Subject: battery spraying drone for our growers and contractors

We sell spraying equipment to growers and spray contractors. Many of their fields are too steep, wet or tall for a tractor, so we want a battery-powered multirotor drone that sprays crops. We expect to sell 100 a year.

It must lift 60 L (60 kg) of spray. Take-off mass may not exceed 120 kg, and we would like 48 kg empty, batteries included. The airframe must stand 2.5 g at full take-off mass. Spray output should reach 12 L/min. Hovering with a full tank should take no more than 20 kW, because that sets how many batteries a crew has to own. Our customers' chargers are for 51.8 V nominal, 14-cell lithium batteries. Nothing lifted at a battery change may weigh over 12 kg.

Ready to fly, it must stay within 2.6 m in width and length, to start from farm tracks. For the pickup it must shrink to 1.25 m square and 1.0 m high, by hand and without tools. On the ground, the spray gear needs 100 mm of clearance over stubble. Crews must be able to clear a blocked filter with the tank full.

It will work in dust, spray drift and light rain at up to 40 °C, and be rinsed down daily.

We are aiming at a works cost of about US$ 11,000 without batteries. Expensive tooling won't pay back at our volume.

We assume you have the usual shop and suppliers of a light-aircraft and equipment maker: sheet metal, welding, machining, composites, castings, plastics moulding and forming, printing, wiring, electronics and surface treatment.

The designer's answer:

**What 120 kg in the air asks for**

At 2.5 g the airframe hangs from its rotors with 120 × 9.81 × 2.5 = 2,943 N. Over four corners that is 736 N each, and this sizes the arms. Hovering sizes the motors and batteries, since it lasts the whole flight.

**Eight rotors on four arms**

Eight separate 1,016 mm (40 inch) rotors in a ring would need their axes 1,328 mm from the centre. That makes the aircraft about 3.5 m wide at best, far over the limit. Four single rotors would fit, but each would have to lift what a pair lifts. Thrust goes with speed squared, so they would hover at nearly 4,000 rpm on blades rated for 4,200.

I therefore put two rotors on each arm, one above and one below, turning opposite ways. The axes lie 940 mm from the centre and 1,329 mm from their neighbours, so the aircraft is 1,329 + 1,016 = 2,345 mm wide. The discs start 432 mm from the centre and the tank's corners lie within 359 mm, so the wash passes outside the tank. Smaller propellers would cost power: at the same thrust, 36 inch blades need about 11% more.

**Motors with little to spare**

At 108 kg, the wished-for take-off mass, I reckon on 7.3 N m at 2,800 rpm per rotor. Eight of those make 17.1 kW at the shafts and about 380 A × 51.8 V = 19.7 kW from the batteries. The direct-drive outrunners are rated at 8 N m, with 15 N m peak. At 3,700 rpm they need about 13 N m and give 1.75 times the hovering thrust, or 1.64 times at 115 kg.

I buy stators and magnets and make the housings. Each shaft runs in two 6002 bearings and is held both ways, because the lower motor pushes where the upper one pulls. The blades are bought carbon fibre pairs that fold on a milled hub.

Each speed controller sits behind a finned heat sink on the pod's side, in the rotor wash and close to its motor.

**Arms that hang down for the pickup**

Even with the blades laid back, the motors span 1,329 + 114 = 1,443 mm, so the arms must shrink too. Unplugging them would mean handling eight high-current connectors beside spray chemicals every day. I hinge each arm 498 mm from the centre instead, and it swings down 92.5° until its lower hub rests on a rubber pad on the leg.

Left loose there, a 4.7 kg arm could hit whoever loads the aircraft. A hook-and-loop strap therefore stays on each leg, caught between the leg and its side plate, and ties the arm just above the pod. Of its 500 mm, 88 go round the leg, 153 across and 126 round the arm, which leaves about 130 to lap. For flight the free end is wound round leg and plate. Loose, it could reach the lower blades, so it belongs on the list of checks before take-off.

In flight the joint carries 736 N × 0.442 m = 325 N m. On the ground the load reverses, so a latch on one side would not do. A threaded sleeve clamps the joint's faces together all round. It takes six turns by hand, then slides clear, 38 mm back in all. The hinge pin has play and carries nothing once the joint is locked.

The arm tubes are 40 mm 7075. Where the inner tube leaves the frame, the moment is 736 × 0.689 = 507 N m. With a 2 mm wall that gives 235 MPa, about half of yield. Outside the fold 1.5 mm is enough: 275 N m gives 163 MPa.

**Aluminium, and what it costs in mass**

Carbon fibre plates and tubes would be lighter. Aluminium is cheaper and can be laser-cut, drilled and tapped without special tooling, so the cost target decides for it. This is my largest trade-off.

The frame is two 2.5 mm plates of 7075, 50 mm apart. Milled sockets hold the arms between them, and channels close the edges and act as shear webs. Each arm's moment becomes a pull and a push of about 10 kN in the plates, shared by four M6 screws in each.

At 100 a year the process follows the tooling:

- Sockets, pods and hubs are milled or turned from solid.
- Lead guides, corner closures and lamp covers are printed in nylon.
- The ASA canopy is vacuum-formed.
- The polyethylene tank is rotationally moulded, and its threaded necks are turned and welded on.

**Tank low, batteries above it**

The tank stands in two folded cradles on cross tubes between the legs. The legs stand in two planes 438 mm apart, 5.5 mm clear of the tank's faces. They splay by 22° to skids 736 mm apart.

One battery of the needed capacity would weigh 18.8 kg. Two of 9.4 kg keep within the lifting limit. They slide in from the right over the tank, 118 mm apart, which leaves room to bring a filling hose in between them from the end. The filler lid unscrews and slides out to the left.

Liquid runs through a three-way valve and a strainer to two diaphragm pumps of 8 L/min each, then through flow meters to four nozzles ahead of the skids. With the valve shut, the strainer's bowl comes off while the tank is full.

**Current, signals and hoses**

Each battery feeds two tinned copper plates inside the frame through 35 mm² leads. Plus is a round contact and minus a flat one, so a battery turned round will not plug in. Every controller has its own 125 A fuse.

The arm leads pass through the centre of the fold, 19 mm above the hinge. Folding draws 19 × 1.61 rad = 31 mm of lead, so they lie coiled in the inner tube with about 37 mm of slack. The main current would disturb a compass, so heading comes from two satellite antennas 300 mm apart.

**Building and servicing it**

Motors are built on the bench and screwed to their pod halves, and the folds are joined to their tubes. The landing gear takes the cradles, spray gear and tank, and water is run through before anything electrical sits above. The bottom plate goes on with the bus plates and arms; leads and power board follow, then the top plate. Pods, avionics, canopy, propellers, batteries and straps finish the aircraft.

In service, a propeller comes off with four screws and an arm's wiring unplugs under the top plate.

**Check against the brief**

- **60 L, 60 kg:** the tank is sized for it; volume to be tested by filling.
- **120 kg take-off:** not yet shown. The estimate is 55.2 + 60 = 115.2 kg, only 4.8 kg under the limit, and the changes below add mass. The new motors, propellers and contactors must be reckoned in, and the finished aircraft weighed.
- **48 kg empty:** missed. The estimate is 55.2 kg: batteries 18.8, motors 9.4, propellers 3.0, outer arms 6.3, frame 7.1, landing gear 3.9, tank and spray gear 5.2, electronics 1.5. Carbon fibre is the first remedy. Plates and tubes of it save only about 2.8 kg at equal thickness, and stronger motors, larger propellers and contactors add mass; would you accept up to 58 kg?
- **2.5 g:** to be tested. The arm tubes reach about half of yield, but the fold's clamping when tightened by hand, the frame plates and the landing gear that carries the full tank must be worked out before release, and the bonded joints need a load test.
- **20 kW hovering:** missed. Power goes with mass to the power 1.5, so 115 kg takes about 21.7 kW, or 420 A. It needs 45 inch propellers: 21.7 × 40/45 = 19.3 kW, or 20 kW at 118 kg, and a width of 2,472 mm. That leaves no reserve at 118 kg, so a hover with a full tank must confirm it.
- **12 L/min:** to be tested; the pumps are rated at 16 L/min together.
- **51.8 V, 14 cells:** met.
- **12 kg lifts:** met, 9.4 kg.
- **2.6 m open:** met, 2,345 mm.
- **1.25 m square, 1.0 m high, by hand:** met, about 1.1 m square and 893 mm to the antenna's tip. The straps on the legs hold the hanging arms. The folded blades have only their washers' friction, so for the road each arm's four are to be tied together with a webbing strap, still to be added.
- **100 mm clearance:** met, 132 mm under the strainer bowl, and still 129 mm when the skids' foam gives way and their metal tees touch the ground.
- **Filter with a full tank:** met.
- **Dust, rain, rinsing, 40 °C:** to be tested. At 115 kg hovering takes about 7.8 of the rated 8 N m, so motor heat is the weak spot. At 118 kg larger propellers take 7.8 × 118/115 × 45/40 = 9.0 N m, so longer stators and stronger controllers must give that with reserve at 40 °C.
- **US$ 11,000:** not costed, so the parts list must be priced before release; served by aluminium for carbon fibre, by bought blades, pumps and electronics, and by needing only cheap forming tools.
- **100 a year:** met by processes that need no costly tools.

One more need is missed: pulling the battery plugs is the only hard way to cut the power. That puts a hand between the rotors, so each battery needs a contactor that opens by radio, but never by itself in flight. It must carry 210 A hovering and 460 A peak. Its place, its mass and a drive that keeps it shut when radio or supply fails are still to be worked out.

The model that follows lacks the carbon fibre, the larger propellers with their motors and controllers, the contactors and the blades' road straps. Next steps:

1. Settle the empty mass with you first, since carbon fibre would change the plates, tubes and bonded joints.
2. Before release: work out and fit the contactors.
3. Before release: match propellers, motors and controllers, add the blades' road straps, and check mass and folding.
4. Before release: finish the strength calculations, pricing and tests still open above, the bonded joints' load test before any flight.

design.py (build123d, millimetres) builds the pieces and their assembly, and ends with product, the parts list, where each made piece names the folder of its shop programs. Its other words: bodies: what moves as one, the first standing still; joins: how the copies of a body hold; joints: a tree, each at 0 in the pose drawn; stops: copies that meet at the end of a range; cables: drawn only; order: each copy with the way it comes from, and how far; show: about six seconds of the product at work; carries: the load of its use; yearly: how many are made in a year; spec: the ratings, loads, sizes and flows of such a product; drives: what moves each axis; tools: tool points with their payload; balances: it walks, flies, swims or balances; tolerances: datums, sizes and fits that matter, by piece. Part 1 of 4:

FILE: design.py
"""Coaxial eight-rotor spraying drone, 60 L. The nose points to +y."""
import math
from functools import cache

from build123d import *


# Layout
ROTOR_R = 940  # centre to rotor axis
ARM_Z = 740
ARM_ANGLES = (45, 135, 225, 315)  # nose right, nose left, tail left, tail right
BLADE_ANGLES = (0, -12, 105, -8, 38, -55, 75, 10)  # upper and lower rotor of each arm
SPIN = (1, -1, -1, 1, 1, -1, -1, 1)  # +1: anticlockwise from above
SIDES = (1, -1)
CORNERS = ((1, 1), (-1, 1), (-1, -1), (1, -1))
CLEAR = {3: 3.4, 4: 4.5, 5: 5.5, 6: 6.6, 8: 9}
CLOSE = {4: 4.3, 5: 5.3}  # holes for bolts across tubes
PITCH = {3: 0.5, 4: 0.7, 5: 0.8, 6: 1}
LEAD = 0.5  # lead-in chamfer
ROD_THREAD = (13, 17)  # M5 in a rod's end: tapped and drilled depth

PLATE_T = 2.5
FRAME_X, FRAME_Y, FRAME_CUT = 205, 250, (25, 35)
FRAME_GAP = 50
FLOOR_Z, CEILING_Z = ARM_Z - FRAME_GAP / 2, ARM_Z + FRAME_GAP / 2
BELLY_Z, ROOF_Z = FLOOR_Z - PLATE_T, CEILING_Z + PLATE_T
HATCH_D = 200
CLOSURE_T, CLOSURE_FLANGE, CLOSURE_SCREW, CLOSURE_PITCH = 2, 15, 8, 130  # channels, screwed to both plates as their shear webs
CLINCH_HOLE, CLINCH_BODY = {4: 5.4, 5: 6.4, 8: 10.5}, {4: (7.9, 2), 5: (8.7, 2), 8: (12.7, 5.5)}
SIDE_CLOSURE_X, SIDE_CLOSURE_L, END_CLOSURE_Y, END_CLOSURE_L = 201, 302, 248, 340  # to their backs
SIDE_MITRE, CORNER_X, CORNER_T, SEAM = 45, 153, 2.5, 0.2  # closures and root sockets ring the bay, all bedded in polyurethane sealant
CLOSURE_STATIONS = (-CLOSURE_PITCH, 0, CLOSURE_PITCH)
LEAD_Y, BIG_GROMMET, SMALL_GROMMET = 40, (12.5, 17, 22), (10, 14, 17.5)  # bore, panel hole, flange
ROOT_RS, ROOT_WIDTH, ROOT_CHEEK, ROOT_BOLT, ROOT_WINDOW, ROOT_WEB, ROOT_CORNER = (172, 245), 70, 12, 27, 41, 3, 6.5  # sockets for the arms
ROOT_END, ROOT_THREAD, ROOT_GROMMET, PILOT_HOLE = 2, 16, (16, 22, 27), 7.9  # the end wall stops the tube and shuts the arm off from the bay
ANTENNA_AT, ANTENNA_H = (146, -30), 125
SATELLITE_Y, SATELLITE_D, SATELLITE_H = 150, 27, 48  # two antennas under the canopy give the heading, so that no compass is needed

# Canopy
CANOPY_X, CANOPY_CORNER, CANOPY_TIP = 122, 95, 188
CANOPY_SHOULDER, CANOPY_H, CANOPY_DRAFT, CANOPY_TOP = 50, 86, 5, (76, 64)
CANOPY_WALL, CANOPY_R, CANOPY_FLANGE = 2, 4, 10
CANOPY_SCREWS = [(sx * x, sy * y) for x, y in ((128, 0), (70, 142)) for sx, sy in CORNERS if y or sy > 0]
FOAM_T, FOAM_SEATED, GASKET_T, GASKET_SEATED = 3, 2, 2, 1.6
RIVET_NUT_D, RIVET_NUT_HEAD, RIVET_NUT_L = 5, 7, 8  # its head stops the canopy at the gasket's seated height

# Arms and folds
ARM_D, ARM_WALL, OUTER_ARM_WALL = 40, 2, 1.5
STUB_START = ROOT_RS[0] - ROOT_CHEEK / 2 + ROOT_END
STUB_PIN = 5  # its screws lie at the tube's end, where the moment has run out
FOLD_R, PIVOT_DROP, PIN_D, PIN_L = 498, 19, 6, 28  # hinge inside the sleeve
PIN_PLAY, DOWEL_PRESS = 0.3, 0.03  # locked, the faces and the sleeve carry the arm, and the pin is free
PIN_GLUE = 0.03  # the pin slips into the ears with retaining compound, and leaves no stress in them
FOLD_ANGLE = 92.5  # the hanging arm rests with its lower hub on the leg's pad
SOCKET_D, NECK_D, OUTER_NECK_D, TUBE_SEAT_D, CABLE_BORE = 52, 46, 47, 40.15, 27  # the fold's screws end flush with the tubes' bores
BORE_EASE, TONGUE_EASE = 1, 3  # chamfers where the leads cross the joint
GUIDE_THROAT, GUIDE_BELL, GUIDE_AT, GUIDE_FLANGE = 17, 15, (2.5, 12.5, 20), 1.5  # liners: mouth, throat and tail from the joint face
COIL_R, COIL_FROM, COIL_PITCH, COIL_TURNS = 9, 175, 100, 3  # the leads lie coiled in the stub: 37 of slack, of which folding draws 30
KNUCKLE, KNUCKLE_D, TONGUE_W, SLOT_W, SLOT_DEPTH, EAR_TOP, RELIEF_TOP, RELIEF_DEPTH = 5.5, 48, 12, 15.4, 9, -13, -10.4, 8
INNER_L, INNER_SEAT, COLLAR_L = 88, 14, 30
OUTER_L, OUTER_SEAT, OUTER_BOLT, FLANGE_D, FLANGE_AT = 68, 14, 56, 60, (27, 32)
LOCK_D, LOCK_PITCH, LOCK_THREAD, LOCK_TRAVEL = 56, 2, (8, 20), 38  # M56 x 2, greased
LOCK_RING, LOCK_GROOVE = (53, 2), (21.5, 24.2)  # the O-ring seals the thread and keeps the sleeve from shaking loose
SLEEVE_D, SLEEVE_BACK, SLEEVE_FRONT, FLUTES, FLUTE_R, FLUTE_DEPTH, FLUTE_END = 62, -36, 26, 12, 6, 1.8, 0
INNER_BOLT = LOCK_TRAVEL - SLEEVE_BACK + 4.1  # the sleeve slides back as far as these screws' heads
TIE_RS = (345, 652)

# Pods; x runs outward from the rotor axis
POD_IN, POD_OUT, POD_W, POD_H = -70, 66, 64, 50
POD_WALL, POD_FLOOR, POD_END, POD_CORNER = 2.5, 4, 5, 6.5
POD_RIBS, TUBE_END, POD_GAP, POD_PAD = ((-70, -54), (-32, -24)), -22, 0.3, 30
POD_SCREW_X, POD_SCREW_Y, POD_SEAT, POD_BOSS = (-62, 58), 25.5, 18, (51, 19)
DOWEL_D, DOWEL_L, DOWEL_IN = 4, 10, 8
ESC_WINDOW, PHASE_X, PHASE_GROMMET, LAMP_GROMMET = (-14, 16, 17), 41, (12.5, 17, 19), (5, 8, 9.4)
SINK_X, SINK_DROP, SINK_L, SINK_H, SINK_LEG, SINK_BASE, SINK_SCREW_Z = -11, 10, 88, 58, 8, 2.5, 25
FINS, FIN_T, FIN_H, FIN_PITCH = 8, 1.6, 4.5, 5.2
FIN_CUT_X, FIN_CUT_W = -25, 10  # the groove across the fins
ESC_SIZE = (86, 41, 9)
COVER_W, COVER_H, COVER_T, COVER_WALL, COVER_SCREW_Z = 62, 98, 11, 2, 40
LAMP_Z, LENS_D, LENS_SEAT, LENS_SPIGOT, LENS_H = 22, 26, 20, 3, 8
LAMP_BOARD, LAMP_HOLES, LAMP_WIRE, LAMP_STAND = (44, 22), 17, 1.5, 2.4
PCB_T = 1.6

# Motors
MOTOR_D, MOTOR_H, MOTOR_PCD, MOTOR_PILOT = 114, 63, 50, 36
BEARING_BORE, BEARING_D, BEARING_W, BEARING_ZS = 15, 32, 9, (4, 40)  # 6002
HUB_TOP = BEARING_ZS[1] + BEARING_W
STATOR_D, STATOR_BORE, STATOR_Z, STACK, SLOTS, POLES = 103, 40, 20, 22, 24, 28
RING_BORE, RING_Z, RING_H, MAGNET_BORE = 110.6, 15.5, 30.5, 104.2
YOKE_BORE, RING_MOUTH, MAGNET_GAP = 109, 112, 2.4  # the ring is thick behind the magnets, where it carries their flux
BASE_DISC, BASE_VENTS = (4, 7), (6, 34, 52)  # count, inner and outer radius
CAP_T, CAP_VENTS, SPOKE_W, VENT_R = 3, (6, 26, 49), 11, 4.5
SHAFT_D, SHAFT_HEAD, HUB_PCD = BEARING_BORE - 0.01, (20, 3), 31  # the bell slides out of its bearings
SHAFT_WASHER = (6.4, 17, 3)  # DIN 7349: it spans the inner ring's bore, clear of the shaft's end

# Propellers, 40 x 13 inch; blade rows: span, leading edge, trailing edge, pitch angle, thickness
BLADE_PIVOT, POST_D, ROOT_W, ROOT_T, ROOT_L = 38, 12, 28, 9, 52
BLADE_SWING, BLADE_STOWED = 110, 85  # the root meets the hub's block at the end of its swing
HUB_BASE, HUB_W, HUB_BLOCK, STRAP_T, WASHER_T = 5, 26, (36, 34), 4, 2.5
POST_SEAT, POST_SEAT_BAND, POST_PLAY, POST_FILLET = 2, 0.015, 0.05, 0.5  # the posts stand in bored seats of the strap, which holds their tops against the blades' pull
HUB_FILLET, WASHER_TOP = 5.5, HUB_BASE + ROOT_T + 2 * WASHER_T
HUB_H = WASHER_TOP + GASKET_SEATED  # the strap squeezes a silicone washer, which holds the root between its nylon washers with 1 N m
BLADE_ROWS = [(14, 11, -11, 0, 6), (28, 13, -13, 0, 7.8), (44, 17, -18, 2, 8.8), (62, 22, -29, 11, 9), (85, 27, -44, 18, 8.8),
              (120, 30, -54, 18, 8.2), (180, 30, -54, 13.5, 7.5), (260, 26, -46, 10, 6.5), (340, 21, -35, 8, 5), (410, 15, -25, 7, 3.6),
              (448, 8, -20, 6, 2.6), (470, -3, -14, 6, 2)]
CAMBER = 0.055

# Landing gear; u runs up a leg from the skid's axis
LEG_D, LEG_WALL, LEG_ANGLE, LEG_Y = 25, 1.5, 22, 219
SKID_X, SKID_L, GRIP_D, GRIP_WALL, GRIP_L, GRIP_Y = 368, 776, 38, 7, 115, 302
SKID_Z = GRIP_D / 2
SIN, COS = math.sin(math.radians(LEG_ANGLE)), math.cos(math.radians(LEG_ANGLE))
LEG_REACH = (BELLY_Z - SKID_Z) / COS  # where the leg's axis meets the bottom plate
LEG_TOP_X = SKID_X - LEG_REACH * SIN
LEG_SEAT_D, BOSS_D, END_PLAY = 25.15, 32, 0.4
TEE_W, TEE_L, TEE_FLAT, TEE_H, TEE_BOLT = 33, 44, 15, 50, 35
LEG_SOCKET = (-25, 35, 34, 12)  # foot: from x, to x, width, height
SOCKET_SEAT, SOCKET_STEP, SOCKET_MOUTH, SOCKET_BOLT = 12, 27, 48, 37
SOCKET_SCREWS = [(x, y) for x in (-20, 30) for y in (-10, 10)]
SADDLE_L, SADDLE_W, LEG_SADDLE_WEB, TUBE_SADDLE_WEB = 16, 16, 3, 9.5
SLUG_D, SLUG_WALL, SLUG_HOLE = 8, 1, 8.2  # slugs go in across the tubes, up to the far wall, and take the squeeze of the bolts
PAD_U, PAD_L, PAD_D, PAD_WALL = 263, 30, 33, 4.5
ARM_STRAP_U = 365  # ties the hanging arm; drawn as its first turn, between leg and leg plate, without the free end that is wound round both for flight
CROSS_D, CROSS_WALL, CROSS_Z, CROSS_L = 20, 1.5, 253.5, 572
CROSS_Y = LEG_Y - LEG_D / 2 - LEG_SADDLE_WEB - TUBE_SADDLE_WEB - CROSS_D / 2
CROSS_U = (CROSS_Z - SKID_Z) / COS
CROSS_X = SKID_X - CROSS_U * SIN
STAY_X, STAY_D, STAY_FLAT, STAY_FLAT_L, STAY_TAIL = 176, 10, 6, 24, 8
STAY_U, PLATE_U = (SKID_X - STAY_X) / SIN, 335
STAY_EYE_Z = SKID_Z + STAY_U * COS
LEG_PLATE = [(221, 306), (264, 306), (208, 505), (164, 505)]  # x, z
LEG_PLATE_Y = LEG_Y + LEG_D / 2 + LEG_SADDLE_WEB
STAY_Y = LEG_PLATE_Y + PLATE_T + STAY_FLAT / 2

# Tank
TANK_X, TANK_Y, TANK_Z0, TANK_Z1, TANK_WALL = 297, 201, 265, 552, 3
TANK_FLAT, TANK_RADII, TANK_END_RADII, TANK_TUCK = 180, (16, 40), (40, 50), (42, 42, 105)  # ends draw in at the sides, below, above
GROOVE_X, GROOVE_FLOOR, GROOVE_MOUTH, GROOVE_DEPTH = 143, 30, 42, 4
FILLER_D, FILLER_PITCH, FILLER_TOP, LID_D, LID_H, LID_T, LID_GRIPS = 234, 4, 570, 250, 20, 3.5, 18
LID_LIFT, LID_CLEAR = 4 * FILLER_PITCH, 3  # unscrewed and raised, it slides out to the left with 4.5 to spare over the neck and under the battery tray
SUMP_D, SUMP_Z, OUTLET_D, OUTLET_PITCH, OUTLET_Z = 170, 247, 80, 3, 224
FILLER_H, OUTLET_H, NECK_WALL, COLLAR_SCRAP = 15, 17, 6, 6  # threaded necks, butt-welded to the tank's collars
FILLER_WELD, OUTLET_WELD = FILLER_TOP - FILLER_H, OUTLET_Z + OUTLET_H
OUTLET_CAP_D, OUTLET_CAP_FLOOR, OUTLET_CAP_H, OUTLET_SEATED, OUTLET_GRIPS = 100, 10, 28, 1.7, (8, 10, 4)  # count, radius and depth of the grips
VALVE_THREAD, PROBE_AT = 20, (0, 26)
WELL_X, WELL_Z, WELL_D = 69, 445, 8
TAP_Z, TAP_D, TAP_HOLE, TAP_FLANGE, TAP_L = 355, 20, 20.5, 36, 52  # tap in the left end, M20 x 1.5; the valve under the sump drains the rest
CRADLE_X, CRADLE_W, CRADLE_T, CRADLE_TOP, CRADLE_R = 141, 75, 1.5, 372, 6
CRADLE_RIB, CRADLE_RIB_Y, CRADLE_BOLT = 20, 173, (149, 155)  # its edges are folded down between the cross tubes
CRADLE_RELIEF = (7, 8)  # depth and width of the round-ended notch at each end of a rib
BLOCK_W, BLOCK_H, BLOCK_TAIL, BLOCK_THREAD = 14, 24, 6, 12  # bolted through the cross tube's neutral axis
KEY_L, KEY_PLAY = 30, 0.5  # keys on the cradles lie in the tank's grooves
BAND_X, BAND_W, BAND_T = 136.5, 9, 1.5

# Spray gear under the nose
PUMP_PLATE_Z = TANK_Z0 - CRADLE_T - BLOCK_H - PLATE_T
PUMP_PLATE = [(98, 86), (160, 113), (218, 131), (218, 179)]  # the right half's corners
PUMP_X, PUMP_Y, PUMP_SCREWS, PUMP_DROP, PUMP_PORT = 52, 130, (36, 35), 36, 35
WING_X, WING_SCREW = 205, 15  # the strainer hangs under the right wing, the terrain radar under the left
METER_Y, METER_SCREW, METER_DROP = 324, 14, 36
BOOM_Y, BOOM_L, NOZZLE_XS, TEE_X, HOSE_DROP = 440, 680, (-330, -110, 110, 330), 178, 24  # ahead of the skids, in the wash of the nose rotors
RIGGER, RIGGER_T, RIGGER_BOLT_Y, RIGGER_END = (20, 10), 1.5, 125, 10
RIGGER_Z = PUMP_PLATE_Z - RIGGER_T
BOOM_Z = RIGGER_Z - TUBE_SADDLE_WEB - CROSS_D / 2

# Packs
PACK, PACK_Y, PACK_Z, PACK_PLUG_UP, PLUG_L = (420, 122, 92), 120, 606, 72, 46
PACK_R, PACK_DATA_UP, DATA_L = 6, 32, 30
PLUS_PIN, MINUS_BLADE, DATA_PIN = 16, (22, 10), 10  # a round and a flat pole: neither plug enters the other's socket
TRAY_T, TRAY_PLAY, TRAY_MOUTH, TRAY_HOLE, TRAY_POST_AT, TRAY_POST_D = 2, 1, 226, 264, (150, 53), 10  # the posts guide the packs' inner sides
TRAY_LIP, TRAY_LIP_X, TRAY_STOP, TRAY_APRON = 9, 158, 16, 16  # side lips and the left end are folded up, the right end down
TRAY_WINDOW = [(45, 158), (135, 158), (135, 75)]
RAIL, RAIL_SCREWS = (316, 12, 10), (-90, 0, 90)  # keeps a tipped pack off the screw heads
CATCH_AT, CATCH_D, CATCH_HOLE, CATCH_EAR = (214, 88), 6, 6.2, 8  # a ball lock pin stands behind each pack
CATCH_GRIP, CATCH_TIP = 115, 7  # from its head to the balls, and on to its end
STRAP_X, STRAP_W, STRAP_THICK = 172, 20, 1.5

# Power and avionics
BUS_T, BUS_Z, RETURN_Z = 2, 1.5, -15.5  # undersides of the plus and the minus plate, from the arms' axis
BUS_FLAT, BUS_TAB, RETURN_ARM, LUG_AT = 42, (87, 21), (72, 16), (76, 11)  # tab and arms: reach, half width
BUS_SCREWS, RETURN_SCREW_R, TAB_SCREW_X = [(0, 33), (0, -33), (-56, 0)], 48, 56
FUSE_RS, FUSE_T, SOCKET_ASIDE, SOCKET_SIZE, SOCKET_REACH, MOTOR_PLUG_L = (35, 65), 0.8, 8.5, (14, 26), 27, 18
PILLAR_AT, PILLAR_D, CARRIER_FLOOR, CARRIER_SEAT = (57, 27), 8, 1.5, (80, 88, 37)  # seats of the sockets: from, to, width
POWER_BOARD, POWER_BOARD_Z, FEED_XS = (124, 90), 756, (0, 16)
DAMPER_AT, DAMPER_H, DECK, DECK_T = (50, 98), 20, (124, 216), 2
DECK_Z = ROOF_Z + DAMPER_H
CAMERA_SCREW, NOSE_GROMMET_X = 13, 60
MIN = (Align.CENTER, Align.CENTER, Align.MIN)
MAX = (Align.CENTER, Align.CENTER, Align.MAX)


# Sketches and sections

def polar(r, angle, aside=0):
    a = math.radians(angle)
    return r * math.cos(a) - aside * math.sin(a), r * math.sin(a) + aside * math.cos(a)


def four(x, y):
    return [(sx * x, sy * y) for sx, sy in CORNERS]


def outline(points, radius=0, plane=Plane.XY):
    """A polygon, its corners rounded; it faces along the plane's normal."""
    area = sum(a[0] * b[1] - a[1] * b[0] for a, b in zip(points, [*points[1:], points[0]]))
    with BuildSketch(plane) as sketch:
        Polygon(*(points if area > 0 else points[::-1]), align=None)
        if radius:
            fillet(sketch.vertices(), radius)
    return sketch.sketch


def about_z(profile):
    """Half section of a round piece from (diameter, z) pairs."""
    return outline([(d / 2, z) for d, z in profile], plane=Plane.XZ)


def about_x(profile):
    """Half section of a round piece from (diameter, x) pairs."""
    return outline([(x, d / 2) for d, x in profile])


def discs(d, points, plane=Plane.XY):
    with BuildSketch(plane) as sketch:
        with Locations(*points):
            Circle(d / 2)
    return sketch.sketch


def flange(plane, edge, level, rise, t):
    """Section of a sheet's edge, folded square with a radius of one thickness. Edge, level and rise are taken on the outside of the bend."""
    out, up = math.copysign(t, edge), math.copysign(t, rise)
    with BuildSketch(plane) as sketch:
        add(outline([(edge - 4 * out, level), (edge, level), (edge, level + rise), (edge - out, level + rise), (edge - out, level + up), (edge - 4 * out, level + up)]))
        fillet(sketch.vertices().sort_by_distance((edge - out, level + up, 0))[0], t)
        fillet(sketch.vertices().sort_by_distance((edge, level, 0))[0], 2 * t)
    return sketch.sketch


def vents(count, inner, outer):
    """Windows between spokes; the first is centred on +x."""
    with BuildSketch() as sketch:
        Circle(outer)
        Circle(inner, mode=Mode.SUBTRACT)
        with PolarLocations(outer / 2, count, 180 / count):
            Rectangle(outer + 2, SPOKE_W, mode=Mode.SUBTRACT)
        fillet(sketch.vertices(), VENT_R)
    return sketch.sketch


def frame_blank():
    """What both frame plates share: outline, and holes for the root sockets, standoffs and closures."""
    edge = [(FRAME_X, FRAME_Y - FRAME_CUT[1]), (FRAME_X - FRAME_CUT[0], FRAME_Y)]
    points = [(sx * x, sy * y) for sx, sy in CORNERS for x, y in edge[::sx * sy]]
    with BuildSketch() as sketch:
        Polygon(*points, align=None)
        fillet(sketch.vertices(), 8)
        with Locations(*ROOT_BOLTS):
            Circle(CLEAR[6] / 2, mode=Mode.SUBTRACT)
        with Locations(*PIN_HOLES):  # the stub screws' heads locate the arms
            Circle(PILOT_HOLE / 2, mode=Mode.SUBTRACT)
        with Locations(*four(*DAMPER_AT)):
            Circle(CLEAR[3] / 2, mode=Mode.SUBTRACT)
        with Locations(*[p for s in SIDES for at in CLOSURE_STATIONS for p in ((s * (SIDE_CLOSURE_X - CLOSURE_SCREW), at), (at, s * (END_CLOSURE_Y - CLOSURE_SCREW)))]):
            Circle(CLEAR[4] / 2, mode=Mode.SUBTRACT)
    return sketch.sketch


def canopy_plan(grow, radius):
    """The canopy's hexagon, grown outward."""
    points = [(0, CANOPY_TIP), (-CANOPY_X, CANOPY_CORNER), (-CANOPY_X, -CANOPY_CORNER), (0, -CANOPY_TIP), (CANOPY_X, -CANOPY_CORNER), (CANOPY_X, CANOPY_CORNER)]
    with BuildSketch() as sketch:
        Polygon(*points, align=None)
        offset(amount=grow, kind=Kind.INTERSECTION)
        if radius:
            fillet(sketch.vertices(), radius)
    return sketch.sketch


# Centre frame

SOCKET_HOLES = [(sx * (LEG_TOP_X + dx), sy * LEG_Y + dy) for sx, sy in CORNERS for dx, dy in SOCKET_SCREWS]
PIN_HOLES = [polar(STUB_START + STUB_PIN, a) for a in ARM_ANGLES]
ANTENNA_HOLES = [ANTENNA_AT] + [(0, s * SATELLITE_Y) for s in SIDES]
CATCHES = [(CATCH_AT[0], s * CATCH_AT[1]) for s in SIDES]
RAIL_HOLES = [(x, s * PACK_Y) for s in SIDES for x in RAIL_SCREWS]
ROOT_BOLTS = [polar(r, a, s * ROOT_BOLT) for a in ARM_ANGLES for r in ROOT_RS for s in SIDES]
ROOT_SPAN = ROOT_RS[1] - ROOT_RS[0]
ROOT_PIN = [(STUB_START + STUB_PIN - sum(ROOT_RS) / 2, 0)]


def make_top_plate():
    with BuildPart() as part:
        extrude(frame_blank(), PLATE_T)
        Hole(HATCH_D / 2)
        with Locations(*CANOPY_SCREWS):
            Hole(RIVET_NUT_D / 2)
        with Locations(*ANTENNA_HOLES):
            Hole(CLEAR[6] / 2)
    return part.part


def make_bottom_plate():
    with BuildPart() as part:
        extrude(frame_blank(), PLATE_T)
        with BuildSketch():
            with Locations(*[(x - CATCH_EAR, y) for x, y in CATCHES]):
                SlotCenterToCenter(2 * CATCH_EAR, 2 * CATCH_EAR)
        extrude(amount=PLATE_T)
        with Locations(*CATCHES):
            Hole(CATCH_HOLE / 2)
        with Locations(*SOCKET_HOLES):
            Hole(CLEAR[4] / 2)
        with Locations(*four(STAY_X, STAY_Y), *four(*TRAY_POST_AT)):
            Hole(CLEAR[5] / 2)
        with Locations(*four(*PILLAR_AT), *RAIL_HOLES):
            Hole(CLEAR[3] / 2)
    return part.part


SIDE_HOLES = [(0, SMALL_GROMMET[1])] + [(s * LEAD_Y, BIG_GROMMET[1]) for s in SIDES]  # place and diameter
NOSE_HOLES = [(0, 8)] + [(s * x, d) for s in SIDES for x, d in ((CAMERA_SCREW, CLEAR[3]), (NOSE_GROMMET_X, SMALL_GROMMET[1]))]


def closure(length, holes=(), mitre=0):
    """The back lies on z = 0; the flanges point into the frame."""
    with BuildPart() as part:
        with BuildSketch(Plane.YZ):
            Rectangle(FRAME_GAP, CLOSURE_FLANGE, align=(Align.CENTER, Align.MIN))
            with Locations((0, CLOSURE_T)):
                Rectangle(FRAME_GAP - 2 * CLOSURE_T, CLOSURE_FLANGE, align=(Align.CENTER, Align.MIN), mode=Mode.SUBTRACT)
        extrude(amount=length / 2, both=True)
        for s in SIDES if mitre else ():
            split(bisect_by=Plane((s * length / 2, 0, 0), z_dir=(s, 0, math.tan(math.radians(mitre)))), keep=Keep.BOTTOM)
        extrude(discs(CLINCH_HOLE[4], [(x, CLOSURE_SCREW) for x in CLOSURE_STATIONS], Plane.XZ), FRAME_GAP, both=True, mode=Mode.SUBTRACT)
        for x, d in holes:
            with Locations((x, 0)):
                Hole(d / 2)
    return part.part


def make_side_closure():
    return closure(SIDE_CLOSURE_L, SIDE_HOLES, SIDE_MITRE)


def make_tail_closure():
    return closure(END_CLOSURE_L)


def make_nose_closure():
    return closure(END_CLOSURE_L, NOSE_HOLES)


def make_corner_closure():
    """Runs from inside an end closure to the root socket's outer face; z = 0 is the arms' axis."""
    web, face = END_CLOSURE_Y - CLOSURE_T, (ROOT_RS[1] + ROOT_CHEEK / 2 + SEAM) * math.sqrt(2)
    near, far = CORNER_X, CORNER_X + CORNER_T
    with BuildPart() as part:
        for end, high in ((web, FRAME_GAP / 2 - CLOSURE_T), (END_CLOSURE_Y - CLOSURE_FLANGE - SEAM, FRAME_GAP / 2)):
            extrude(outline([(near, end), (far, end), (far, face - far), (near, face - near)]), high - SEAM, both=True)
    return part.part


def make_root_socket():
    """Two cheeks hold the arm; the webs between them pass its moment to the plates."""
    between = ROOT_SPAN - ROOT_CHEEK
    with BuildPart() as part:
        with BuildSketch():
            Rectangle(ROOT_SPAN + ROOT_CHEEK, ROOT_WIDTH)
            with GridLocations(0, ROOT_WINDOW + 2 * ROOT_WEB + ROOT_WIDTH, 1, 2):
                RectangleRounded(between, ROOT_WIDTH, ROOT_CORNER, mode=Mode.SUBTRACT)
            RectangleRounded(between, ROOT_WINDOW, ROOT_CORNER, mode=Mode.SUBTRACT)
        extrude(amount=FRAME_GAP / 2, both=True)
        with Locations(Plane.YZ.offset((ROOT_SPAN + ROOT_CHEEK) / 2)):
            CounterSinkHole(TUBE_SEAT_D / 2, TUBE_SEAT_D / 2 + LEAD, ROOT_SPAN + ROOT_CHEEK - ROOT_END, 90)
            Hole(ROOT_GROMMET[1] / 2)
        with Locations(*four(ROOT_SPAN / 2, ROOT_BOLT)):
            Hole(5 / 2)
        for side in SIDES:
            extrude(discs(6, four(ROOT_SPAN / 2, ROOT_BOLT), Plane.XY.offset(side * FRAME_GAP / 2)), -side * ROOT_THREAD, mode=Mode.SUBTRACT)  # M6
        with Locations(*ROOT_PIN):
            Hole(4 / 2)  # M4: its screws clock the tube while the glue sets
    return part.part


@cache
def canopy_core():
    """The faceted body that the canopy's skin lies round, one corner radius further out."""
    skin = CANOPY_R + CANOPY_WALL
    shoulder = canopy_plan(-skin - CANOPY_SHOULDER * math.tan(math.radians(CANOPY_DRAFT)), 0).bounding_box().max
    rise, (top_x, top_y) = CANOPY_H - skin, CANOPY_TOP
    corner = shoulder.Y - shoulder.X * (CANOPY_TIP - CANOPY_CORNER) / CANOPY_X
    with BuildPart() as core:
        extrude(Pos(0, 0, -10) * canopy_plan(-skin + 10 * math.tan(math.radians(CANOPY_DRAFT)), 0), rise + 10, taper=CANOPY_DRAFT)
        for sx, sy in CORNERS:
            tip, top = Vector(0, sy * shoulder.Y, CANOPY_SHOULDER), Vector(sx * top_x, sy * top_y, rise)
            side = Vector(sx * shoulder.X, sy * corner, CANOPY_SHOULDER)
            facets = [(tip, side, top)] + [(side, side - Vector(0, 10, 0), top) if sx == sy else (tip, top, top - Vector(10, 0, 0))]
            for a, b, c in facets:
                normal = (b - a).cross(c - a)
                split(bisect_by=Plane(a, z_dir=normal * math.copysign(1, normal.Z)), keep=Keep.BOTTOM)
    return core.part


def canopy_dome(radius):
    return canopy_core().solid().offset_3d([], radius, kind=Kind.ARC)


def make_canopy():
    with BuildPart() as part:
        add(canopy_dome(CANOPY_R + CANOPY_WALL))
        split(bisect_by=Plane.XY, keep=Keep.TOP)
        extrude(canopy_plan(CANOPY_FLANGE + 1, 14), CANOPY_WALL)
        add(canopy_dome(CANOPY_R), mode=Mode.SUBTRACT)
        extrude(discs(CLEAR[3], CANOPY_SCREWS), CANOPY_WALL, mode=Mode.SUBTRACT)
    return part.part


def make_canopy_gasket():
    with BuildPart() as part:
        extrude(canopy_plan(CANOPY_FLANGE + 1, 14), FOAM_T)
        extrude(canopy_plan(-CANOPY_WALL, CANOPY_R), FOAM_T, mode=Mode.SUBTRACT)
        with Locations(*CANOPY_SCREWS):
            Hole(RIVET_NUT_HEAD / 2)
    return part.part


# Arms

ARM_START = OUTER_SEAT + GUIDE_FLANGE
STUB_L, OUTER_ARM_L = FOLD_R - INNER_SEAT - GUIDE_FLANGE - END_PLAY - STUB_START, ROTOR_R + TUBE_END - FOLD_R - ARM_START
STUB_BOLT = FOLD_R - INNER_BOLT - STUB_START
ARM_BOLT, ARM_DOWEL = OUTER_BOLT - ARM_START, OUTER_ARM_L - TUBE_END + POD_SCREW_X[0]
INNER_OUTSIDE = [(NECK_D - 2, -INNER_L), (NECK_D, 1 - INNER_L), (NECK_D, -COLLAR_L), (SOCKET_D - 1, -COLLAR_L), (SOCKET_D, LEAD - COLLAR_L), (SOCKET_D, 0), (KNUCKLE_D, KNUCKLE)]
INNER_INSIDE = [(TUBE_SEAT_D + 1, -INNER_L), (TUBE_SEAT_D, LEAD - INNER_L), (TUBE_SEAT_D, -INNER_SEAT), (CABLE_BORE + 4, -INNER_SEAT),
                (CABLE_BORE, 2 - INNER_SEAT), (CABLE_BORE, -BORE_EASE), (CABLE_BORE + 2 * BORE_EASE, 0), (CABLE_BORE + 2 * BORE_EASE, KNUCKLE)]
OUTER_OUTSIDE = [(OUTER_NECK_D - 2, OUTER_L), (OUTER_NECK_D, OUTER_L - 1), (OUTER_NECK_D, FLANGE_AT[1]), (FLANGE_D - 3, FLANGE_AT[1]), (FLANGE_D, FLANGE_AT[1] - 1.5),
                 (FLANGE_D, FLANGE_AT[0]), (LOCK_D, FLANGE_AT[0]), (LOCK_D, LOCK_GROOVE[1]), (LOCK_RING[0], LOCK_GROOVE[1]), (LOCK_RING[0], LOCK_GROOVE[0]), (LOCK_D, LOCK_GROOVE[0]),
                 (LOCK_D, LOCK_THREAD[0] + 1.5), (LOCK_D - 3, LOCK_THREAD[0]), (SOCKET_D, LOCK_THREAD[0]), (SOCKET_D, 0), (KNUCKLE_D, -KNUCKLE)]
OUTER_INSIDE = [(TUBE_SEAT_D + 1, OUTER_L), (TUBE_SEAT_D, OUTER_L - LEAD), (TUBE_SEAT_D, OUTER_SEAT), (CABLE_BORE + 4, OUTER_SEAT),
                (CABLE_BORE, OUTER_SEAT - 2), (CABLE_BORE, TONGUE_EASE - KNUCKLE), (CABLE_BORE + 2 * TONGUE_EASE, -KNUCKLE)]
SLEEVE_MOUTH, SLEEVE_RELIEF, SLEEVE_BORE, SLEEVE_LIP = LOCK_D + 0.2, LOCK_THREAD[0] - 4, SOCKET_D + 0.15, NECK_D + 0.3
SLEEVE_OUTSIDE = [(SLEEVE_D - 2, SLEEVE_FRONT), (SLEEVE_D, SLEEVE_FRONT - 1), (SLEEVE_D, SLEEVE_BACK + 3), (SLEEVE_D - 6, SLEEVE_BACK)]
SLEEVE_INSIDE = [(SLEEVE_MOUTH + 1.2, SLEEVE_FRONT), (SLEEVE_MOUTH, SLEEVE_FRONT - 1.5), (SLEEVE_MOUTH, LOCK_THREAD[1]), (LOCK_D, LOCK_THREAD[1]), (LOCK_D, LOCK_THREAD[0]),
                 (SLEEVE_MOUTH, LOCK_THREAD[0]), (SLEEVE_MOUTH, SLEEVE_RELIEF), (SLEEVE_BORE, SLEEVE_RELIEF), (SLEEVE_BORE, -COLLAR_L), (SLEEVE_LIP, -COLLAR_L), (SLEEVE_LIP, SLEEVE_BACK)]


def tube_section(d, wall, plane=Plane.XY):
    with BuildSketch(plane) as sketch:
        Circle(d / 2)
        Circle(d / 2 - wall, mode=Mode.SUBTRACT)
    return sketch.sketch


def make_arm_stub():
    with BuildPart() as part:
        extrude(tube_section(ARM_D, ARM_WALL, Plane.YZ), STUB_L)
        extrude(discs(CLOSE[4], [(STUB_BOLT, 0)], Plane.XZ), ARM_D, both=True, mode=Mode.SUBTRACT)
        extrude(discs(CLOSE[4], [(STUB_PIN, 0)]), ARM_D, both=True, mode=Mode.SUBTRACT)
    return part.part


def make_outer_arm():
    with BuildPart() as part:
        extrude(tube_section(ARM_D, OUTER_ARM_WALL, Plane.YZ), OUTER_ARM_L)
        extrude(discs(CLOSE[4], [(ARM_BOLT, 0)], Plane.XZ), ARM_D, both=True, mode=Mode.SUBTRACT)
        extrude(discs(DOWEL_D + 0.2, [(ARM_DOWEL, 0)]), ARM_D, both=True, mode=Mode.SUBTRACT)
    return part.part


def make_inner_socket():
    with BuildPart() as part:
        revolve(about_x(INNER_OUTSIDE + INNER_INSIDE[::-1]), Axis.X)
        with Locations((0, 0, EAR_TOP)):  # the joint face, down to the two ears
            Box(KNUCKLE, SOCKET_D, SOCKET_D, align=(Align.MIN, Align.CENTER, Align.MIN), mode=Mode.SUBTRACT)
        with Locations((-SLOT_DEPTH, 0, 0)):
            Box(SOCKET_D, SLOT_W, SOCKET_D, align=(Align.MIN, Align.CENTER, Align.MAX), mode=Mode.SUBTRACT)
        extrude(discs(PIN_D + PIN_GLUE, [(0, -PIVOT_DROP)], Plane.XZ), SOCKET_D, both=True, mode=Mode.SUBTRACT)
        extrude(discs(4, [(-INNER_BOLT, 0)], Plane.XZ), SOCKET_D, both=True, mode=Mode.SUBTRACT)  # M4
    return part.part


def make_outer_socket():
    with BuildPart() as part:
        revolve(about_x(OUTER_OUTSIDE + OUTER_INSIDE[::-1]), Axis.X)
        with Locations((0, 0, RELIEF_TOP)):  # the joint face, down to the tongue
            Box(KNUCKLE, SOCKET_D, SOCKET_D, align=(Align.MAX, Align.CENTER, Align.MIN), mode=Mode.SUBTRACT)
        with Locations(*[(RELIEF_DEPTH, s * (TONGUE_W + SOCKET_D) / 2, RELIEF_TOP) for s in SIDES]):
            Box(SOCKET_D, SOCKET_D, SOCKET_D, align=(Align.MAX, Align.CENTER, Align.MAX), mode=Mode.SUBTRACT)
        extrude(discs(PIN_D + PIN_PLAY, [(0, -PIVOT_DROP)], Plane.XZ), SOCKET_D, both=True, mode=Mode.SUBTRACT)
        extrude(discs(4, [(OUTER_BOLT, 0)], Plane.XZ), SOCKET_D, both=True, mode=Mode.SUBTRACT)  # M4
    return part.part


def make_lead_guide():
    """One each side of the joint, behind the tube's end: they hold the leads clear of the faces, and bend them by no less than three diameters."""
    mouth, throat, tail = GUIDE_AT
    bell = [(x, GUIDE_THROAT / 2 + GUIDE_BELL - math.sqrt(GUIDE_BELL ** 2 - (x - throat) ** 2)) for x in GUIDE_AT]
    barrel, rim = CABLE_BORE / 2 - 0.2, TUBE_SEAT_D / 2 - 0.3
    with BuildPart() as part:
        with BuildSketch():
            with BuildLine():
                ThreePointArc(*bell)
                Polyline(bell[-1], (tail, barrel), (ARM_START, barrel), (ARM_START, rim), (OUTER_SEAT, rim), (OUTER_SEAT, barrel), (mouth, barrel), bell[0])
            make_face()
        revolve(axis=Axis.X)
    return part.part


def make_lock_sleeve():
    """A union nut: its lip bears on the inner socket's collar, and its thread draws the outer socket's face home."""
    with BuildPart() as part:
        revolve(about_x(SLEEVE_OUTSIDE + SLEEVE_INSIDE[::-1]), Axis.X)
        with BuildSketch(Plane.YZ.offset(SLEEVE_BACK)):
            with PolarLocations(SLEEVE_D / 2 - FLUTE_DEPTH + FLUTE_R, FLUTES):
                Circle(FLUTE_R)
        extrude(amount=FLUTE_END - SLEEVE_BACK, mode=Mode.SUBTRACT)
    return part.part


# Pods

SINK_SCREW_X = sum(POD_RIBS[1]) / 2
SINK_HOLES = [(SINK_SCREW_X - SINK_X, s * SINK_SCREW_Z) for s in SIDES]
SINK_TAPS = [(SINK_SCREW_X, SINK_SCREW_Z + s * SINK_DROP) for s in SIDES]  # one serves the upper half, one the lower
SINK_FACE = ESC_SIZE[2] + SINK_BASE
SINK_SECTION = [(SINK_H / 2, 0), (SINK_H / 2, SINK_FACE),
                *[((FINS / 2 - 0.5 - k) * FIN_PITCH + dy, SINK_FACE + dz) for k in range(FINS)
                  for dy, dz in ((FIN_T / 2, 0), (FIN_T / 2, FIN_H), (-FIN_T / 2, FIN_H), (-FIN_T / 2, 0))],
                (-SINK_H / 2, SINK_FACE), (-SINK_H / 2, 0), (SINK_LEG - SINK_H / 2, 0), (SINK_LEG - SINK_H / 2, ESC_SIZE[2]),
                (SINK_H / 2 - SINK_LEG, ESC_SIZE[2]), (SINK_H / 2 - SINK_LEG, 0)]
MOTOR_SCREWS = [polar(MOTOR_PCD / 2, a) for a in ARM_ANGLES]


def make_pod_half():
    """Two of these, one turned over, clamp the arm; each carries a motor."""
    inside, (boss_x, boss_y), end = POD_W / 2 - POD_WALL, POD_BOSS, POD_OUT - POD_END
    with BuildPart() as part:
        with BuildSketch():
            with Locations(((POD_IN + POD_OUT) / 2, 0)):
                RectangleRounded(POD_OUT - POD_IN, POD_W, 4)
        extrude(amount=POD_H)
        chamfer(part.faces().sort_by(Axis.Z)[-1].edges(), 1.5)
        with BuildSketch():
            with Locations(((POD_RIBS[0][1] + POD_RIBS[1][0]) / 2, 0)):
                RectangleRounded(POD_RIBS[1][0] - POD_RIBS[0][1], 2 * inside, POD_CORNER)
            with Locations(((POD_RIBS[1][1] + boss_x) / 2, 0)):
                RectangleRounded(boss_x - POD_RIBS[1][1], 2 * inside, POD_CORNER)
            with Locations((end - 15, 0)):
                RectangleRounded(30, 2 * boss_y, POD_CORNER)
        extrude(amount=POD_H - POD_FLOOR, mode=Mode.SUBTRACT)
        extrude(discs(ARM_D, [(0, 0)], Plane.YZ.offset(POD_IN)), POD_RIBS[1][1] - POD_IN, mode=Mode.SUBTRACT)
        with Locations((POD_PAD, 0)):  # the halves meet at the outer end and squeeze the tube at the inner
            Box(POD_PAD - POD_IN, POD_W, POD_GAP, align=(Align.MAX, Align.CENTER, Align.MIN), mode=Mode.SUBTRACT)
        with Locations((ESC_WINDOW[0], 0)):
            Box(ESC_WINDOW[1] - ESC_WINDOW[0], POD_W, ESC_WINDOW[2], align=(Align.MIN, Align.CENTER, Align.MIN), mode=Mode.SUBTRACT)
        with BuildSketch(Plane.XY.offset(POD_H)):
            Circle(MOTOR_PILOT / 2 + 0.05)
            with Locations(*MOTOR_SCREWS):
                Circle(CLEAR[4] / 2)
            with Locations((PHASE_X, 0)):
                Circle(PHASE_GROMMET[1] / 2)
        extrude(amount=-POD_FLOOR, mode=Mode.SUBTRACT)
        with Locations(*[(x, POD_SCREW_Y, POD_H) for x in POD_SCREW_X]):
            CounterBoreHole(CLEAR[5] / 2, 4.5, POD_H - POD_SEAT)
        extrude(discs(5, [(x, -POD_SCREW_Y) for x in POD_SCREW_X]), 15, mode=Mode.SUBTRACT)  # M5
        extrude(discs(4.2, [(x, -POD_SCREW_Y) for x in POD_SCREW_X]), 19, mode=Mode.SUBTRACT)
        extrude(discs(DOWEL_D - DOWEL_PRESS, [(POD_SCREW_X[0], 0)]), ARM_D / 2 + DOWEL_IN + 2, mode=Mode.SUBTRACT)
        for side in SIDES:
            for d, depth in ((4, 11), (3.3, 14)):  # M4
                extrude(discs(d, SINK_TAPS, Plane.XZ.offset(side * POD_W / 2)), -side * depth, mode=Mode.SUBTRACT)
        extrude(discs(3, [(0, COVER_SCREW_Z)], Plane.YZ.offset(end)), POD_END, mode=Mode.SUBTRACT)  # M3
        extrude(discs(LAMP_GROMMET[1], [(0, LAMP_Z)], Plane.YZ.offset(end)), POD_END, mode=Mode.SUBTRACT)
    return part.part


def make_heat_sink():
    with BuildPart() as part:
        extrude(outline(SINK_SECTION, plane=Plane.YZ), SINK_L / 2, both=True)
        with Locations((FIN_CUT_X, 0, SINK_FACE)):
            Box(FIN_CUT_W, SINK_H, FIN_H, align=MIN, mode=Mode.SUBTRACT)
        with Locations(*SINK_HOLES):
            Hole(CLEAR[4] / 2)
    return part.part


def make_pod_cover():
    """z points out along the arm, y up."""
    with BuildPart() as part:
        with BuildSketch():
            RectangleRounded(COVER_W, COVER_H, 8)
        extrude(amount=COVER_T)
        fillet(part.faces().sort_by(Axis.Z)[-1].edges(), 4)
        offset(amount=-COVER_WALL, openings=part.faces().sort_by(Axis.Z)[0])
        extrude(discs(10, [(0, s * COVER_SCREW_Z) for s in SIDES]), COVER_T - 1)
        lamp_posts = [(s * LAMP_HOLES, LAMP_Z) for s in SIDES]
        extrude(discs(6, lamp_posts, Plane.XY.offset(LAMP_STAND + PCB_T)), COVER_T - 1 - LAMP_STAND - PCB_T)
        extrude(discs(1.7, lamp_posts), COVER_T - 1.2, mode=Mode.SUBTRACT)
        with Locations(*[(0, s * COVER_SCREW_Z, COVER_T) for s in SIDES]):
            CounterBoreHole(CLEAR[3] / 2, 3.2, 4)
        with Locations((0, LAMP_Z, COVER_T)):
            Hole(LENS_SEAT / 2 + 0.3)
    return part.part


LENS_FLAT = 6
LENS_R = ((LENS_D - LENS_FLAT) ** 2 / 4 + (LENS_H - 1) ** 2) / (2 * (LENS_H - 1))


def make_lens():
    with BuildPart() as part:
        with BuildSketch(Plane.XZ):
            with BuildLine():
                Polyline((LENS_FLAT / 2, LENS_H), (0, LENS_H), (0, -LENS_SPIGOT), (LENS_SEAT / 2, -LENS_SPIGOT), (LENS_SEAT / 2, 0), (LENS_D / 2, 0), (LENS_D / 2, 1))
                RadiusArc((LENS_D / 2, 1), (LENS_FLAT / 2, LENS_H), -LENS_R)
            make_face()
        revolve(axis=Axis.Z)
    return part.part


def make_lamp_board():
    with BuildPart() as part:
        Box(*LAMP_BOARD, PCB_T, align=MIN)
        with Locations((LAMP_HOLES, 0), (-LAMP_HOLES, 0)):
            Hole(2.7 / 2)
    return part.part


# Motors

BASE_FOOT_D, BASE_BOSS_TOP, BASE_RIM_TOP, SHOULDER_D = 60, 12, 14, 28
BASE_UNDER = [(MOTOR_PILOT - 1, -2), (MOTOR_PILOT, LEAD - 2), (MOTOR_PILOT, 0), (BASE_FOOT_D, 0), (BASE_FOOT_D, BASE_DISC[0]), (MOTOR_D - 4, BASE_DISC[0]), (MOTOR_D, BASE_DISC[0] + 2), (MOTOR_D, BASE_RIM_TOP)]
BASE_WELL = [(MOTOR_D - 4, BASE_RIM_TOP), (MOTOR_D - 4, BASE_DISC[1]), (BASE_FOOT_D, BASE_DISC[1])]
BASE_HUB = [(BASE_FOOT_D, BASE_BOSS_TOP), (STATOR_BORE + 3, BASE_BOSS_TOP), (STATOR_BORE + 3, STATOR_Z), (STATOR_BORE - 0.05, STATOR_Z), (STATOR_BORE - 0.05, HUB_TOP - LEAD), (STATOR_BORE - 1.05, HUB_TOP)]
BEARING_SEAT = BEARING_D - 0.02  # N7, for a 6002 in aluminium that runs warm
BASE_BORE = [(BEARING_SEAT + 1, HUB_TOP), (BEARING_SEAT, HUB_TOP - LEAD), (BEARING_SEAT, BEARING_ZS[1]), (SHOULDER_D, BEARING_ZS[1]), (SHOULDER_D, BEARING_ZS[0] + BEARING_W),
             (BEARING_SEAT, BEARING_ZS[0] + BEARING_W), (BEARING_SEAT, LEAD - 2), (BEARING_SEAT + 1, -2)]
RING_TOP, CAP_BOSS_D, CAP_NOSE_D, CAP_SKIRT_D, CAP_BORE = RING_Z + RING_H, 42, 19, RING_BORE - 3, SHAFT_D - 0.04
CAP_SPIGOT = STATOR_Z + STACK  # its end is the magnets' shoulder
CAP_OUTSIDE = [(RING_BORE - 1.05, CAP_SPIGOT), (RING_BORE - 0.05, CAP_SPIGOT + LEAD), (RING_BORE - 0.05, RING_TOP), (MOTOR_D, RING_TOP), (MOTOR_D, MOTOR_H - 3), (MOTOR_D - 6, MOTOR_H)]
CAP_INSIDE = [(CAP_BORE + 1, MOTOR_H), (CAP_BORE, MOTOR_H - LEAD), (CAP_BORE, HUB_TOP), (CAP_NOSE_D, HUB_TOP), (CAP_NOSE_D, HUB_TOP + 2), (CAP_BOSS_D, HUB_TOP + 2),
              (CAP_BOSS_D, MOTOR_H - CAP_T), (CAP_SKIRT_D, MOTOR_H - CAP_T), (CAP_SKIRT_D, CAP_SPIGOT)]
SHAFT_END, SHAFT_TOP, SHAFT_HOLLOW = BEARING_ZS[0] + 0.5, MOTOR_H + SHAFT_HEAD[1], (10, 42)
SHAFT_OUTSIDE = [(SHAFT_D - 1, SHAFT_END), (SHAFT_D, SHAFT_END + LEAD), (SHAFT_D, MOTOR_H), (SHAFT_HEAD[0] - 0.05, MOTOR_H),
                 (SHAFT_HEAD[0] - 0.05, SHAFT_TOP - LEAD), (SHAFT_HEAD[0] - 1.05, SHAFT_TOP)]
SPACER_BORE, SPACER_Z = BEARING_BORE + 0.1, BEARING_ZS[0] + BEARING_W
SPACER_MIDDLE, SPACER_COLLAR = (SPACER_Z + BEARING_ZS[1]) / 2, (SHOULDER_D - 0.5, 2)
YOKE_TOP = CAP_SPIGOT - 0.3  # the ring seats on the cap's shoulder, clear of the spigot's end
RING_INSIDE = [(RING_BORE + 2 * LEAD, RING_TOP), (RING_BORE, RING_TOP - LEAD), (RING_BORE, YOKE_TOP), (YOKE_BORE, YOKE_TOP), (YOKE_BORE, STATOR_Z), (RING_MOUTH, RING_Z)]
HUB_SCREWS = [polar(HUB_PCD / 2, a) for a in ARM_ANGLES]


def make_motor_base():
    with BuildPart() as part:
        revolve(about_z(BASE_UNDER + BASE_WELL + BASE_HUB + BASE_BORE), Axis.Z)
        extrude(vents(*BASE_VENTS), BASE_RIM_TOP, mode=Mode.SUBTRACT)
        with Locations(*MOTOR_SCREWS):
            Cylinder(4 / 2, BASE_BOSS_TOP, align=MIN, mode=Mode.SUBTRACT)  # M4
    return part.part


def make_rotor_cap():
    with BuildPart() as part:
        revolve(about_z(CAP_OUTSIDE + CAP_INSIDE), Axis.Z)
        extrude(vents(*CAP_VENTS), MOTOR_H, mode=Mode.SUBTRACT)
        with Locations(*HUB_SCREWS):
            Hole(4 / 2)  # M4
    return part.part


def make_rotor_ring():
    with BuildPart() as part:
        revolve(about_z(RING_INSIDE + [(MOTOR_D, RING_Z), (MOTOR_D, RING_TOP)]), Axis.Z)
    return part.part


def make_motor_shaft():
    d, depth = SHAFT_HOLLOW
    with BuildPart() as part:
        revolve(about_z(SHAFT_OUTSIDE + [(d, SHAFT_TOP), (d, SHAFT_TOP - depth), (6, SHAFT_TOP - depth), (6, SHAFT_END)]), Axis.Z)  # M6 below
    return part.part


def make_bearing_spacer():
    """Between the inner rings, so that the shaft's screw doesn't load the balls; the collar centres it until the shaft comes."""
    with BuildPart() as part:
        with Locations((0, 0, SPACER_MIDDLE)):
            Cylinder(CAP_NOSE_D / 2, BEARING_ZS[1] - SPACER_Z)
            Cylinder(SPACER_COLLAR[0] / 2, SPACER_COLLAR[1])
        Hole(SPACER_BORE / 2)
    return part.part

def make_stator():
    """Laminations on a spoked carrier, and a coil on each tooth."""
    with BuildPart() as part:
        with BuildSketch(Plane.XY.offset(STATOR_Z)):
            Circle(STATOR_D / 2)
            Circle(STATOR_D / 2 - 2, mode=Mode.SUBTRACT)
            with PolarLocations(STATOR_D / 2, SLOTS, 180 / SLOTS):
                Rectangle(6, 2.5, mode=Mode.SUBTRACT)
            Circle(37)
            Circle(STATOR_BORE / 2, mode=Mode.SUBTRACT)
            with PolarLocations(28, 6):
                Circle(5, mode=Mode.SUBTRACT)
        extrude(amount=STACK)
        with Locations((0, 0, STATOR_Z + STACK / 2)):
            with PolarLocations(43, SLOTS):
                Box(14, 8.4, STACK + 8)
    return part.part


def make_magnets():
    with BuildPart() as part:
        with BuildSketch(Plane.XY.offset(STATOR_Z)):
            Circle(YOKE_BORE / 2 - 0.03)
            Circle(MAGNET_BORE / 2, mode=Mode.SUBTRACT)
            with PolarLocations(MAGNET_BORE / 2, POLES):
                Rectangle(3.6, MAGNET_GAP, mode=Mode.SUBTRACT)
        extrude(amount=STACK)
    return part.part


# Propellers

HUB_POSTS = [(s * BLADE_PIVOT, 0) for s in SIDES]


def hub_plan():
    with BuildSketch() as sketch:
        SlotCenterToCenter(2 * BLADE_PIVOT, HUB_W)
        RectangleRounded(*HUB_BLOCK, 4)
        offset(amount=HUB_FILLET)
        offset(amount=-HUB_FILLET)
    return sketch.sketch


def make_blade_hub():
    with BuildPart() as part:
        extrude(hub_plan(), HUB_BASE)
        with BuildSketch():
            RectangleRounded(*HUB_BLOCK, 4)
        extrude(amount=HUB_H)
        extrude(discs(POST_D - POST_PLAY, HUB_POSTS), HUB_H + POST_SEAT)
        fillet(part.edges().filter_by_position(Axis.Z, HUB_BASE - LEAD, HUB_BASE + LEAD).filter_by(lambda e: e.is_closed), POST_FILLET)
        chamfer(part.edges().filter_by(GeomType.CIRCLE).group_by(Axis.Z)[-1].filter_by(lambda e: e.is_closed), LEAD)
        Hole(SHAFT_HEAD[0] / 2)
        with Locations(*HUB_SCREWS):
            Hole(CLEAR[4] / 2)
        with Locations(*HUB_POSTS):
            Hole(6 / 2)  # M6
    return part.part


def make_hub_strap():
    with BuildPart() as part:
        extrude(hub_plan(), STRAP_T)
        Hole(7)
        with Locations(*HUB_SCREWS):
            Hole(CLEAR[4] / 2)
        with Locations(*HUB_POSTS):
            Hole(CLEAR[6] / 2)
        extrude(discs(POST_D, HUB_POSTS), POST_SEAT, mode=Mode.SUBTRACT)
    return part.part


def aerofoil_share(x):
    """0 at the oval root, 1 where the blade has its full aerofoil."""
    return min(max((x - 30) / 50, 0), 1)


def aerofoil(x, lead, trail, angle, thick, hand):
    """A blade section: oval at the root, cambered and thin-edged further out, sheared to its pitch angle."""
    foil, slope, steps = aerofoil_share(x), math.tan(math.radians(angle)), 10
    edges = []
    for side in SIDES:
        points, turns = [], [math.pi * k / steps for k in range(steps + 1)]
        for t in turns:
            y = trail + (lead - trail) * (1 + math.cos(t)) / 2
            mean = y * slope + foil * CAMBER * (lead - trail) * math.sin(t) ** 2
            points.append((x, hand * y, mean + side * thick / 2 * math.sin(t) * (1 + 0.42 * foil * math.cos(t)) / (1 + 0.08 * foil)))
        rise = [(0, 0, side * way * thick / 2 * (1 + way * 0.42 * foil)) for way in SIDES]
        edges.append(Edge.make_spline(points, rise, parameters=turns, scale=False))
    return Face(Wire(edges))


def blade(hand):
    """Carbon skins on a foam core; shank and root are solid laminate, laid round a steel bush."""
    with BuildPart() as part:
        loft([aerofoil(*row, hand) for row in BLADE_ROWS])
        with BuildSketch():
            with Locations(((ROOT_L - ROOT_W) / 2, 0)):
                SlotOverall(ROOT_L, ROOT_W)
        extrude(amount=ROOT_T / 2, both=True, taper=2)
        Hole(POST_D / 2 + 0.05)
    return part.part


def make_blade_ccw():
    return blade(1)


def make_blade_cw():
    return blade(-1)


# Landing gear

LEG_L = LEG_REACH - SOCKET_SEAT - END_PLAY - TEE_FLAT
LEG_BOLTS = [u - TEE_FLAT for u in (TEE_BOLT, LEG_REACH - SOCKET_BOLT)]
LEG_HOLES = [u - TEE_FLAT for u in (CROSS_U, PLATE_U, STAY_U)]
SLUG_SIDES = (-1, 1, 1)  # each slug goes in from its saddle's side
STAY_L = BELLY_Z - STAY_EYE_Z
ROD_END = [(5, 0), (5, ROD_THREAD[0]), (4.2, ROD_THREAD[0]), (4.2, ROD_THREAD[1]), (0, ROD_THREAD[1])]
SOCKET_AXIS = Plane((0, 0, 0), x_dir=(COS, 0, SIN), z_dir=(SIN, 0, -COS))  # z runs down the leg


def make_leg():
    with BuildPart() as part:
        extrude(tube_section(LEG_D, LEG_WALL), LEG_L)
        extrude(discs(CLOSE[4], [(0, z) for z in LEG_BOLTS], Plane.XZ), LEG_D, both=True, mode=Mode.SUBTRACT)
        extrude(discs(CLOSE[5], [(0, z) for z in LEG_HOLES], Plane.XZ), LEG_D, both=True, mode=Mode.SUBTRACT)
        for z, side in zip(LEG_HOLES, SLUG_SIDES):
            extrude(discs(SLUG_HOLE, [(0, z)], Plane.XZ), -side * LEG_D, mode=Mode.SUBTRACT)
    return part.part


def make_leg_pad():
    with BuildPart() as part:
        extrude(tube_section(PAD_D, PAD_WALL), PAD_L)
    return part.part


def make_skid():
    with BuildPart() as part:
        extrude(tube_section(LEG_D, LEG_WALL, Plane.XZ), SKID_L / 2, both=True)
        extrude(discs(CLOSE[4], [(s * LEG_Y, 0) for s in SIDES], Plane.YZ), LEG_D, both=True, mode=Mode.SUBTRACT)
    return part.part


def make_skid_sleeve():
    with BuildPart() as part:
        extrude(tube_section(GRIP_D, GRIP_WALL, Plane.XZ), GRIP_L / 2, both=True)
    return part.part


def make_skid_tee():
    with BuildPart() as part:
        with BuildSketch(Plane.XZ):
            Circle(TEE_W / 2)
            split(bisect_by=Plane.XZ, keep=Keep.TOP)
            Rectangle(TEE_W, TEE_FLAT, align=(Align.CENTER, Align.MIN))
        extrude(amount=TEE_L / 2, both=True)
        revolve(about_z([(LEG_SEAT_D, TEE_FLAT), (BOSS_D, TEE_FLAT), (BOSS_D, TEE_H - 1), (BOSS_D - 2, TEE_H), (LEG_SEAT_D + 1, TEE_H), (LEG_SEAT_D, TEE_H - LEAD)]), Axis.Z)
        with Locations(Plane.XZ.offset(TEE_L / 2), Plane.ZX.offset(TEE_L / 2)):
            CounterSinkHole(LEG_SEAT_D / 2, LEG_SEAT_D / 2 + LEAD, TEE_L, 90)
        extrude(discs(CLOSE[4], [(0, TEE_BOLT)], Plane.XZ), TEE_L, both=True, mode=Mode.SUBTRACT)
        extrude(discs(CLOSE[4], [(0, 0)], Plane.YZ), TEE_W, both=True, mode=Mode.SUBTRACT)
    return part.part


def make_leg_socket():
    """The foot lies under z = 0; the leg leaves downward and toward +x."""
    heel, toe, width, height = LEG_SOCKET
    along = lambda down, out: (down * SIN + out * COS, out * SIN - down * COS)
    throat = lambda out: along((height + out * SIN) / COS, out)
    side = [(heel, 0), (heel, -height), throat(-width / 2), along(SOCKET_STEP, -width / 2), along(SOCKET_STEP, width / 2), throat(width / 2), (toe, -height), (toe, 0)]
    with BuildPart() as part:
        with BuildSketch(Plane.XZ) as sketch:
            Polygon(*side, align=None)
            fillet(sketch.vertices().sort_by_distance((*throat(-width / 2), 0))[0], 4.5)
            fillet(sketch.vertices().sort_by_distance((*throat(width / 2), 0))[0], 4.5)
        extrude(amount=width / 2, both=True)
        with Locations(SOCKET_AXIS.offset(SOCKET_STEP)):
            Cylinder(BOSS_D / 2, SOCKET_MOUTH - SOCKET_STEP, align=MIN)
        with Locations(SOCKET_AXIS.offset(SOCKET_MOUTH)):
            CounterSinkHole(LEG_SEAT_D / 2, LEG_SEAT_D / 2 + LEAD, SOCKET_MOUTH - SOCKET_SEAT, 90)
        extrude(discs(CLOSE[4], [along(SOCKET_BOLT, 0)], Plane.XZ), width, both=True, mode=Mode.SUBTRACT)
        extrude(discs(4, SOCKET_SCREWS), -height - 3, mode=Mode.SUBTRACT)  # M4
    return part.part


def saddle(d, web):
    """A seat between a flat face at z = 0 and a tube that runs along x above it."""
    with BuildPart() as part:
        Box(SADDLE_L, SADDLE_W, web + 2.2, align=MIN)
        extrude(discs(d, [(0, web + d / 2)], Plane.YZ), SADDLE_L, both=True, mode=Mode.SUBTRACT)
        Hole(CLOSE[5] / 2)
    return part.part


def make_leg_saddle():
    return saddle(LEG_D, LEG_SADDLE_WEB)


def make_tube_saddle():
    return saddle(CROSS_D, TUBE_SADDLE_WEB)
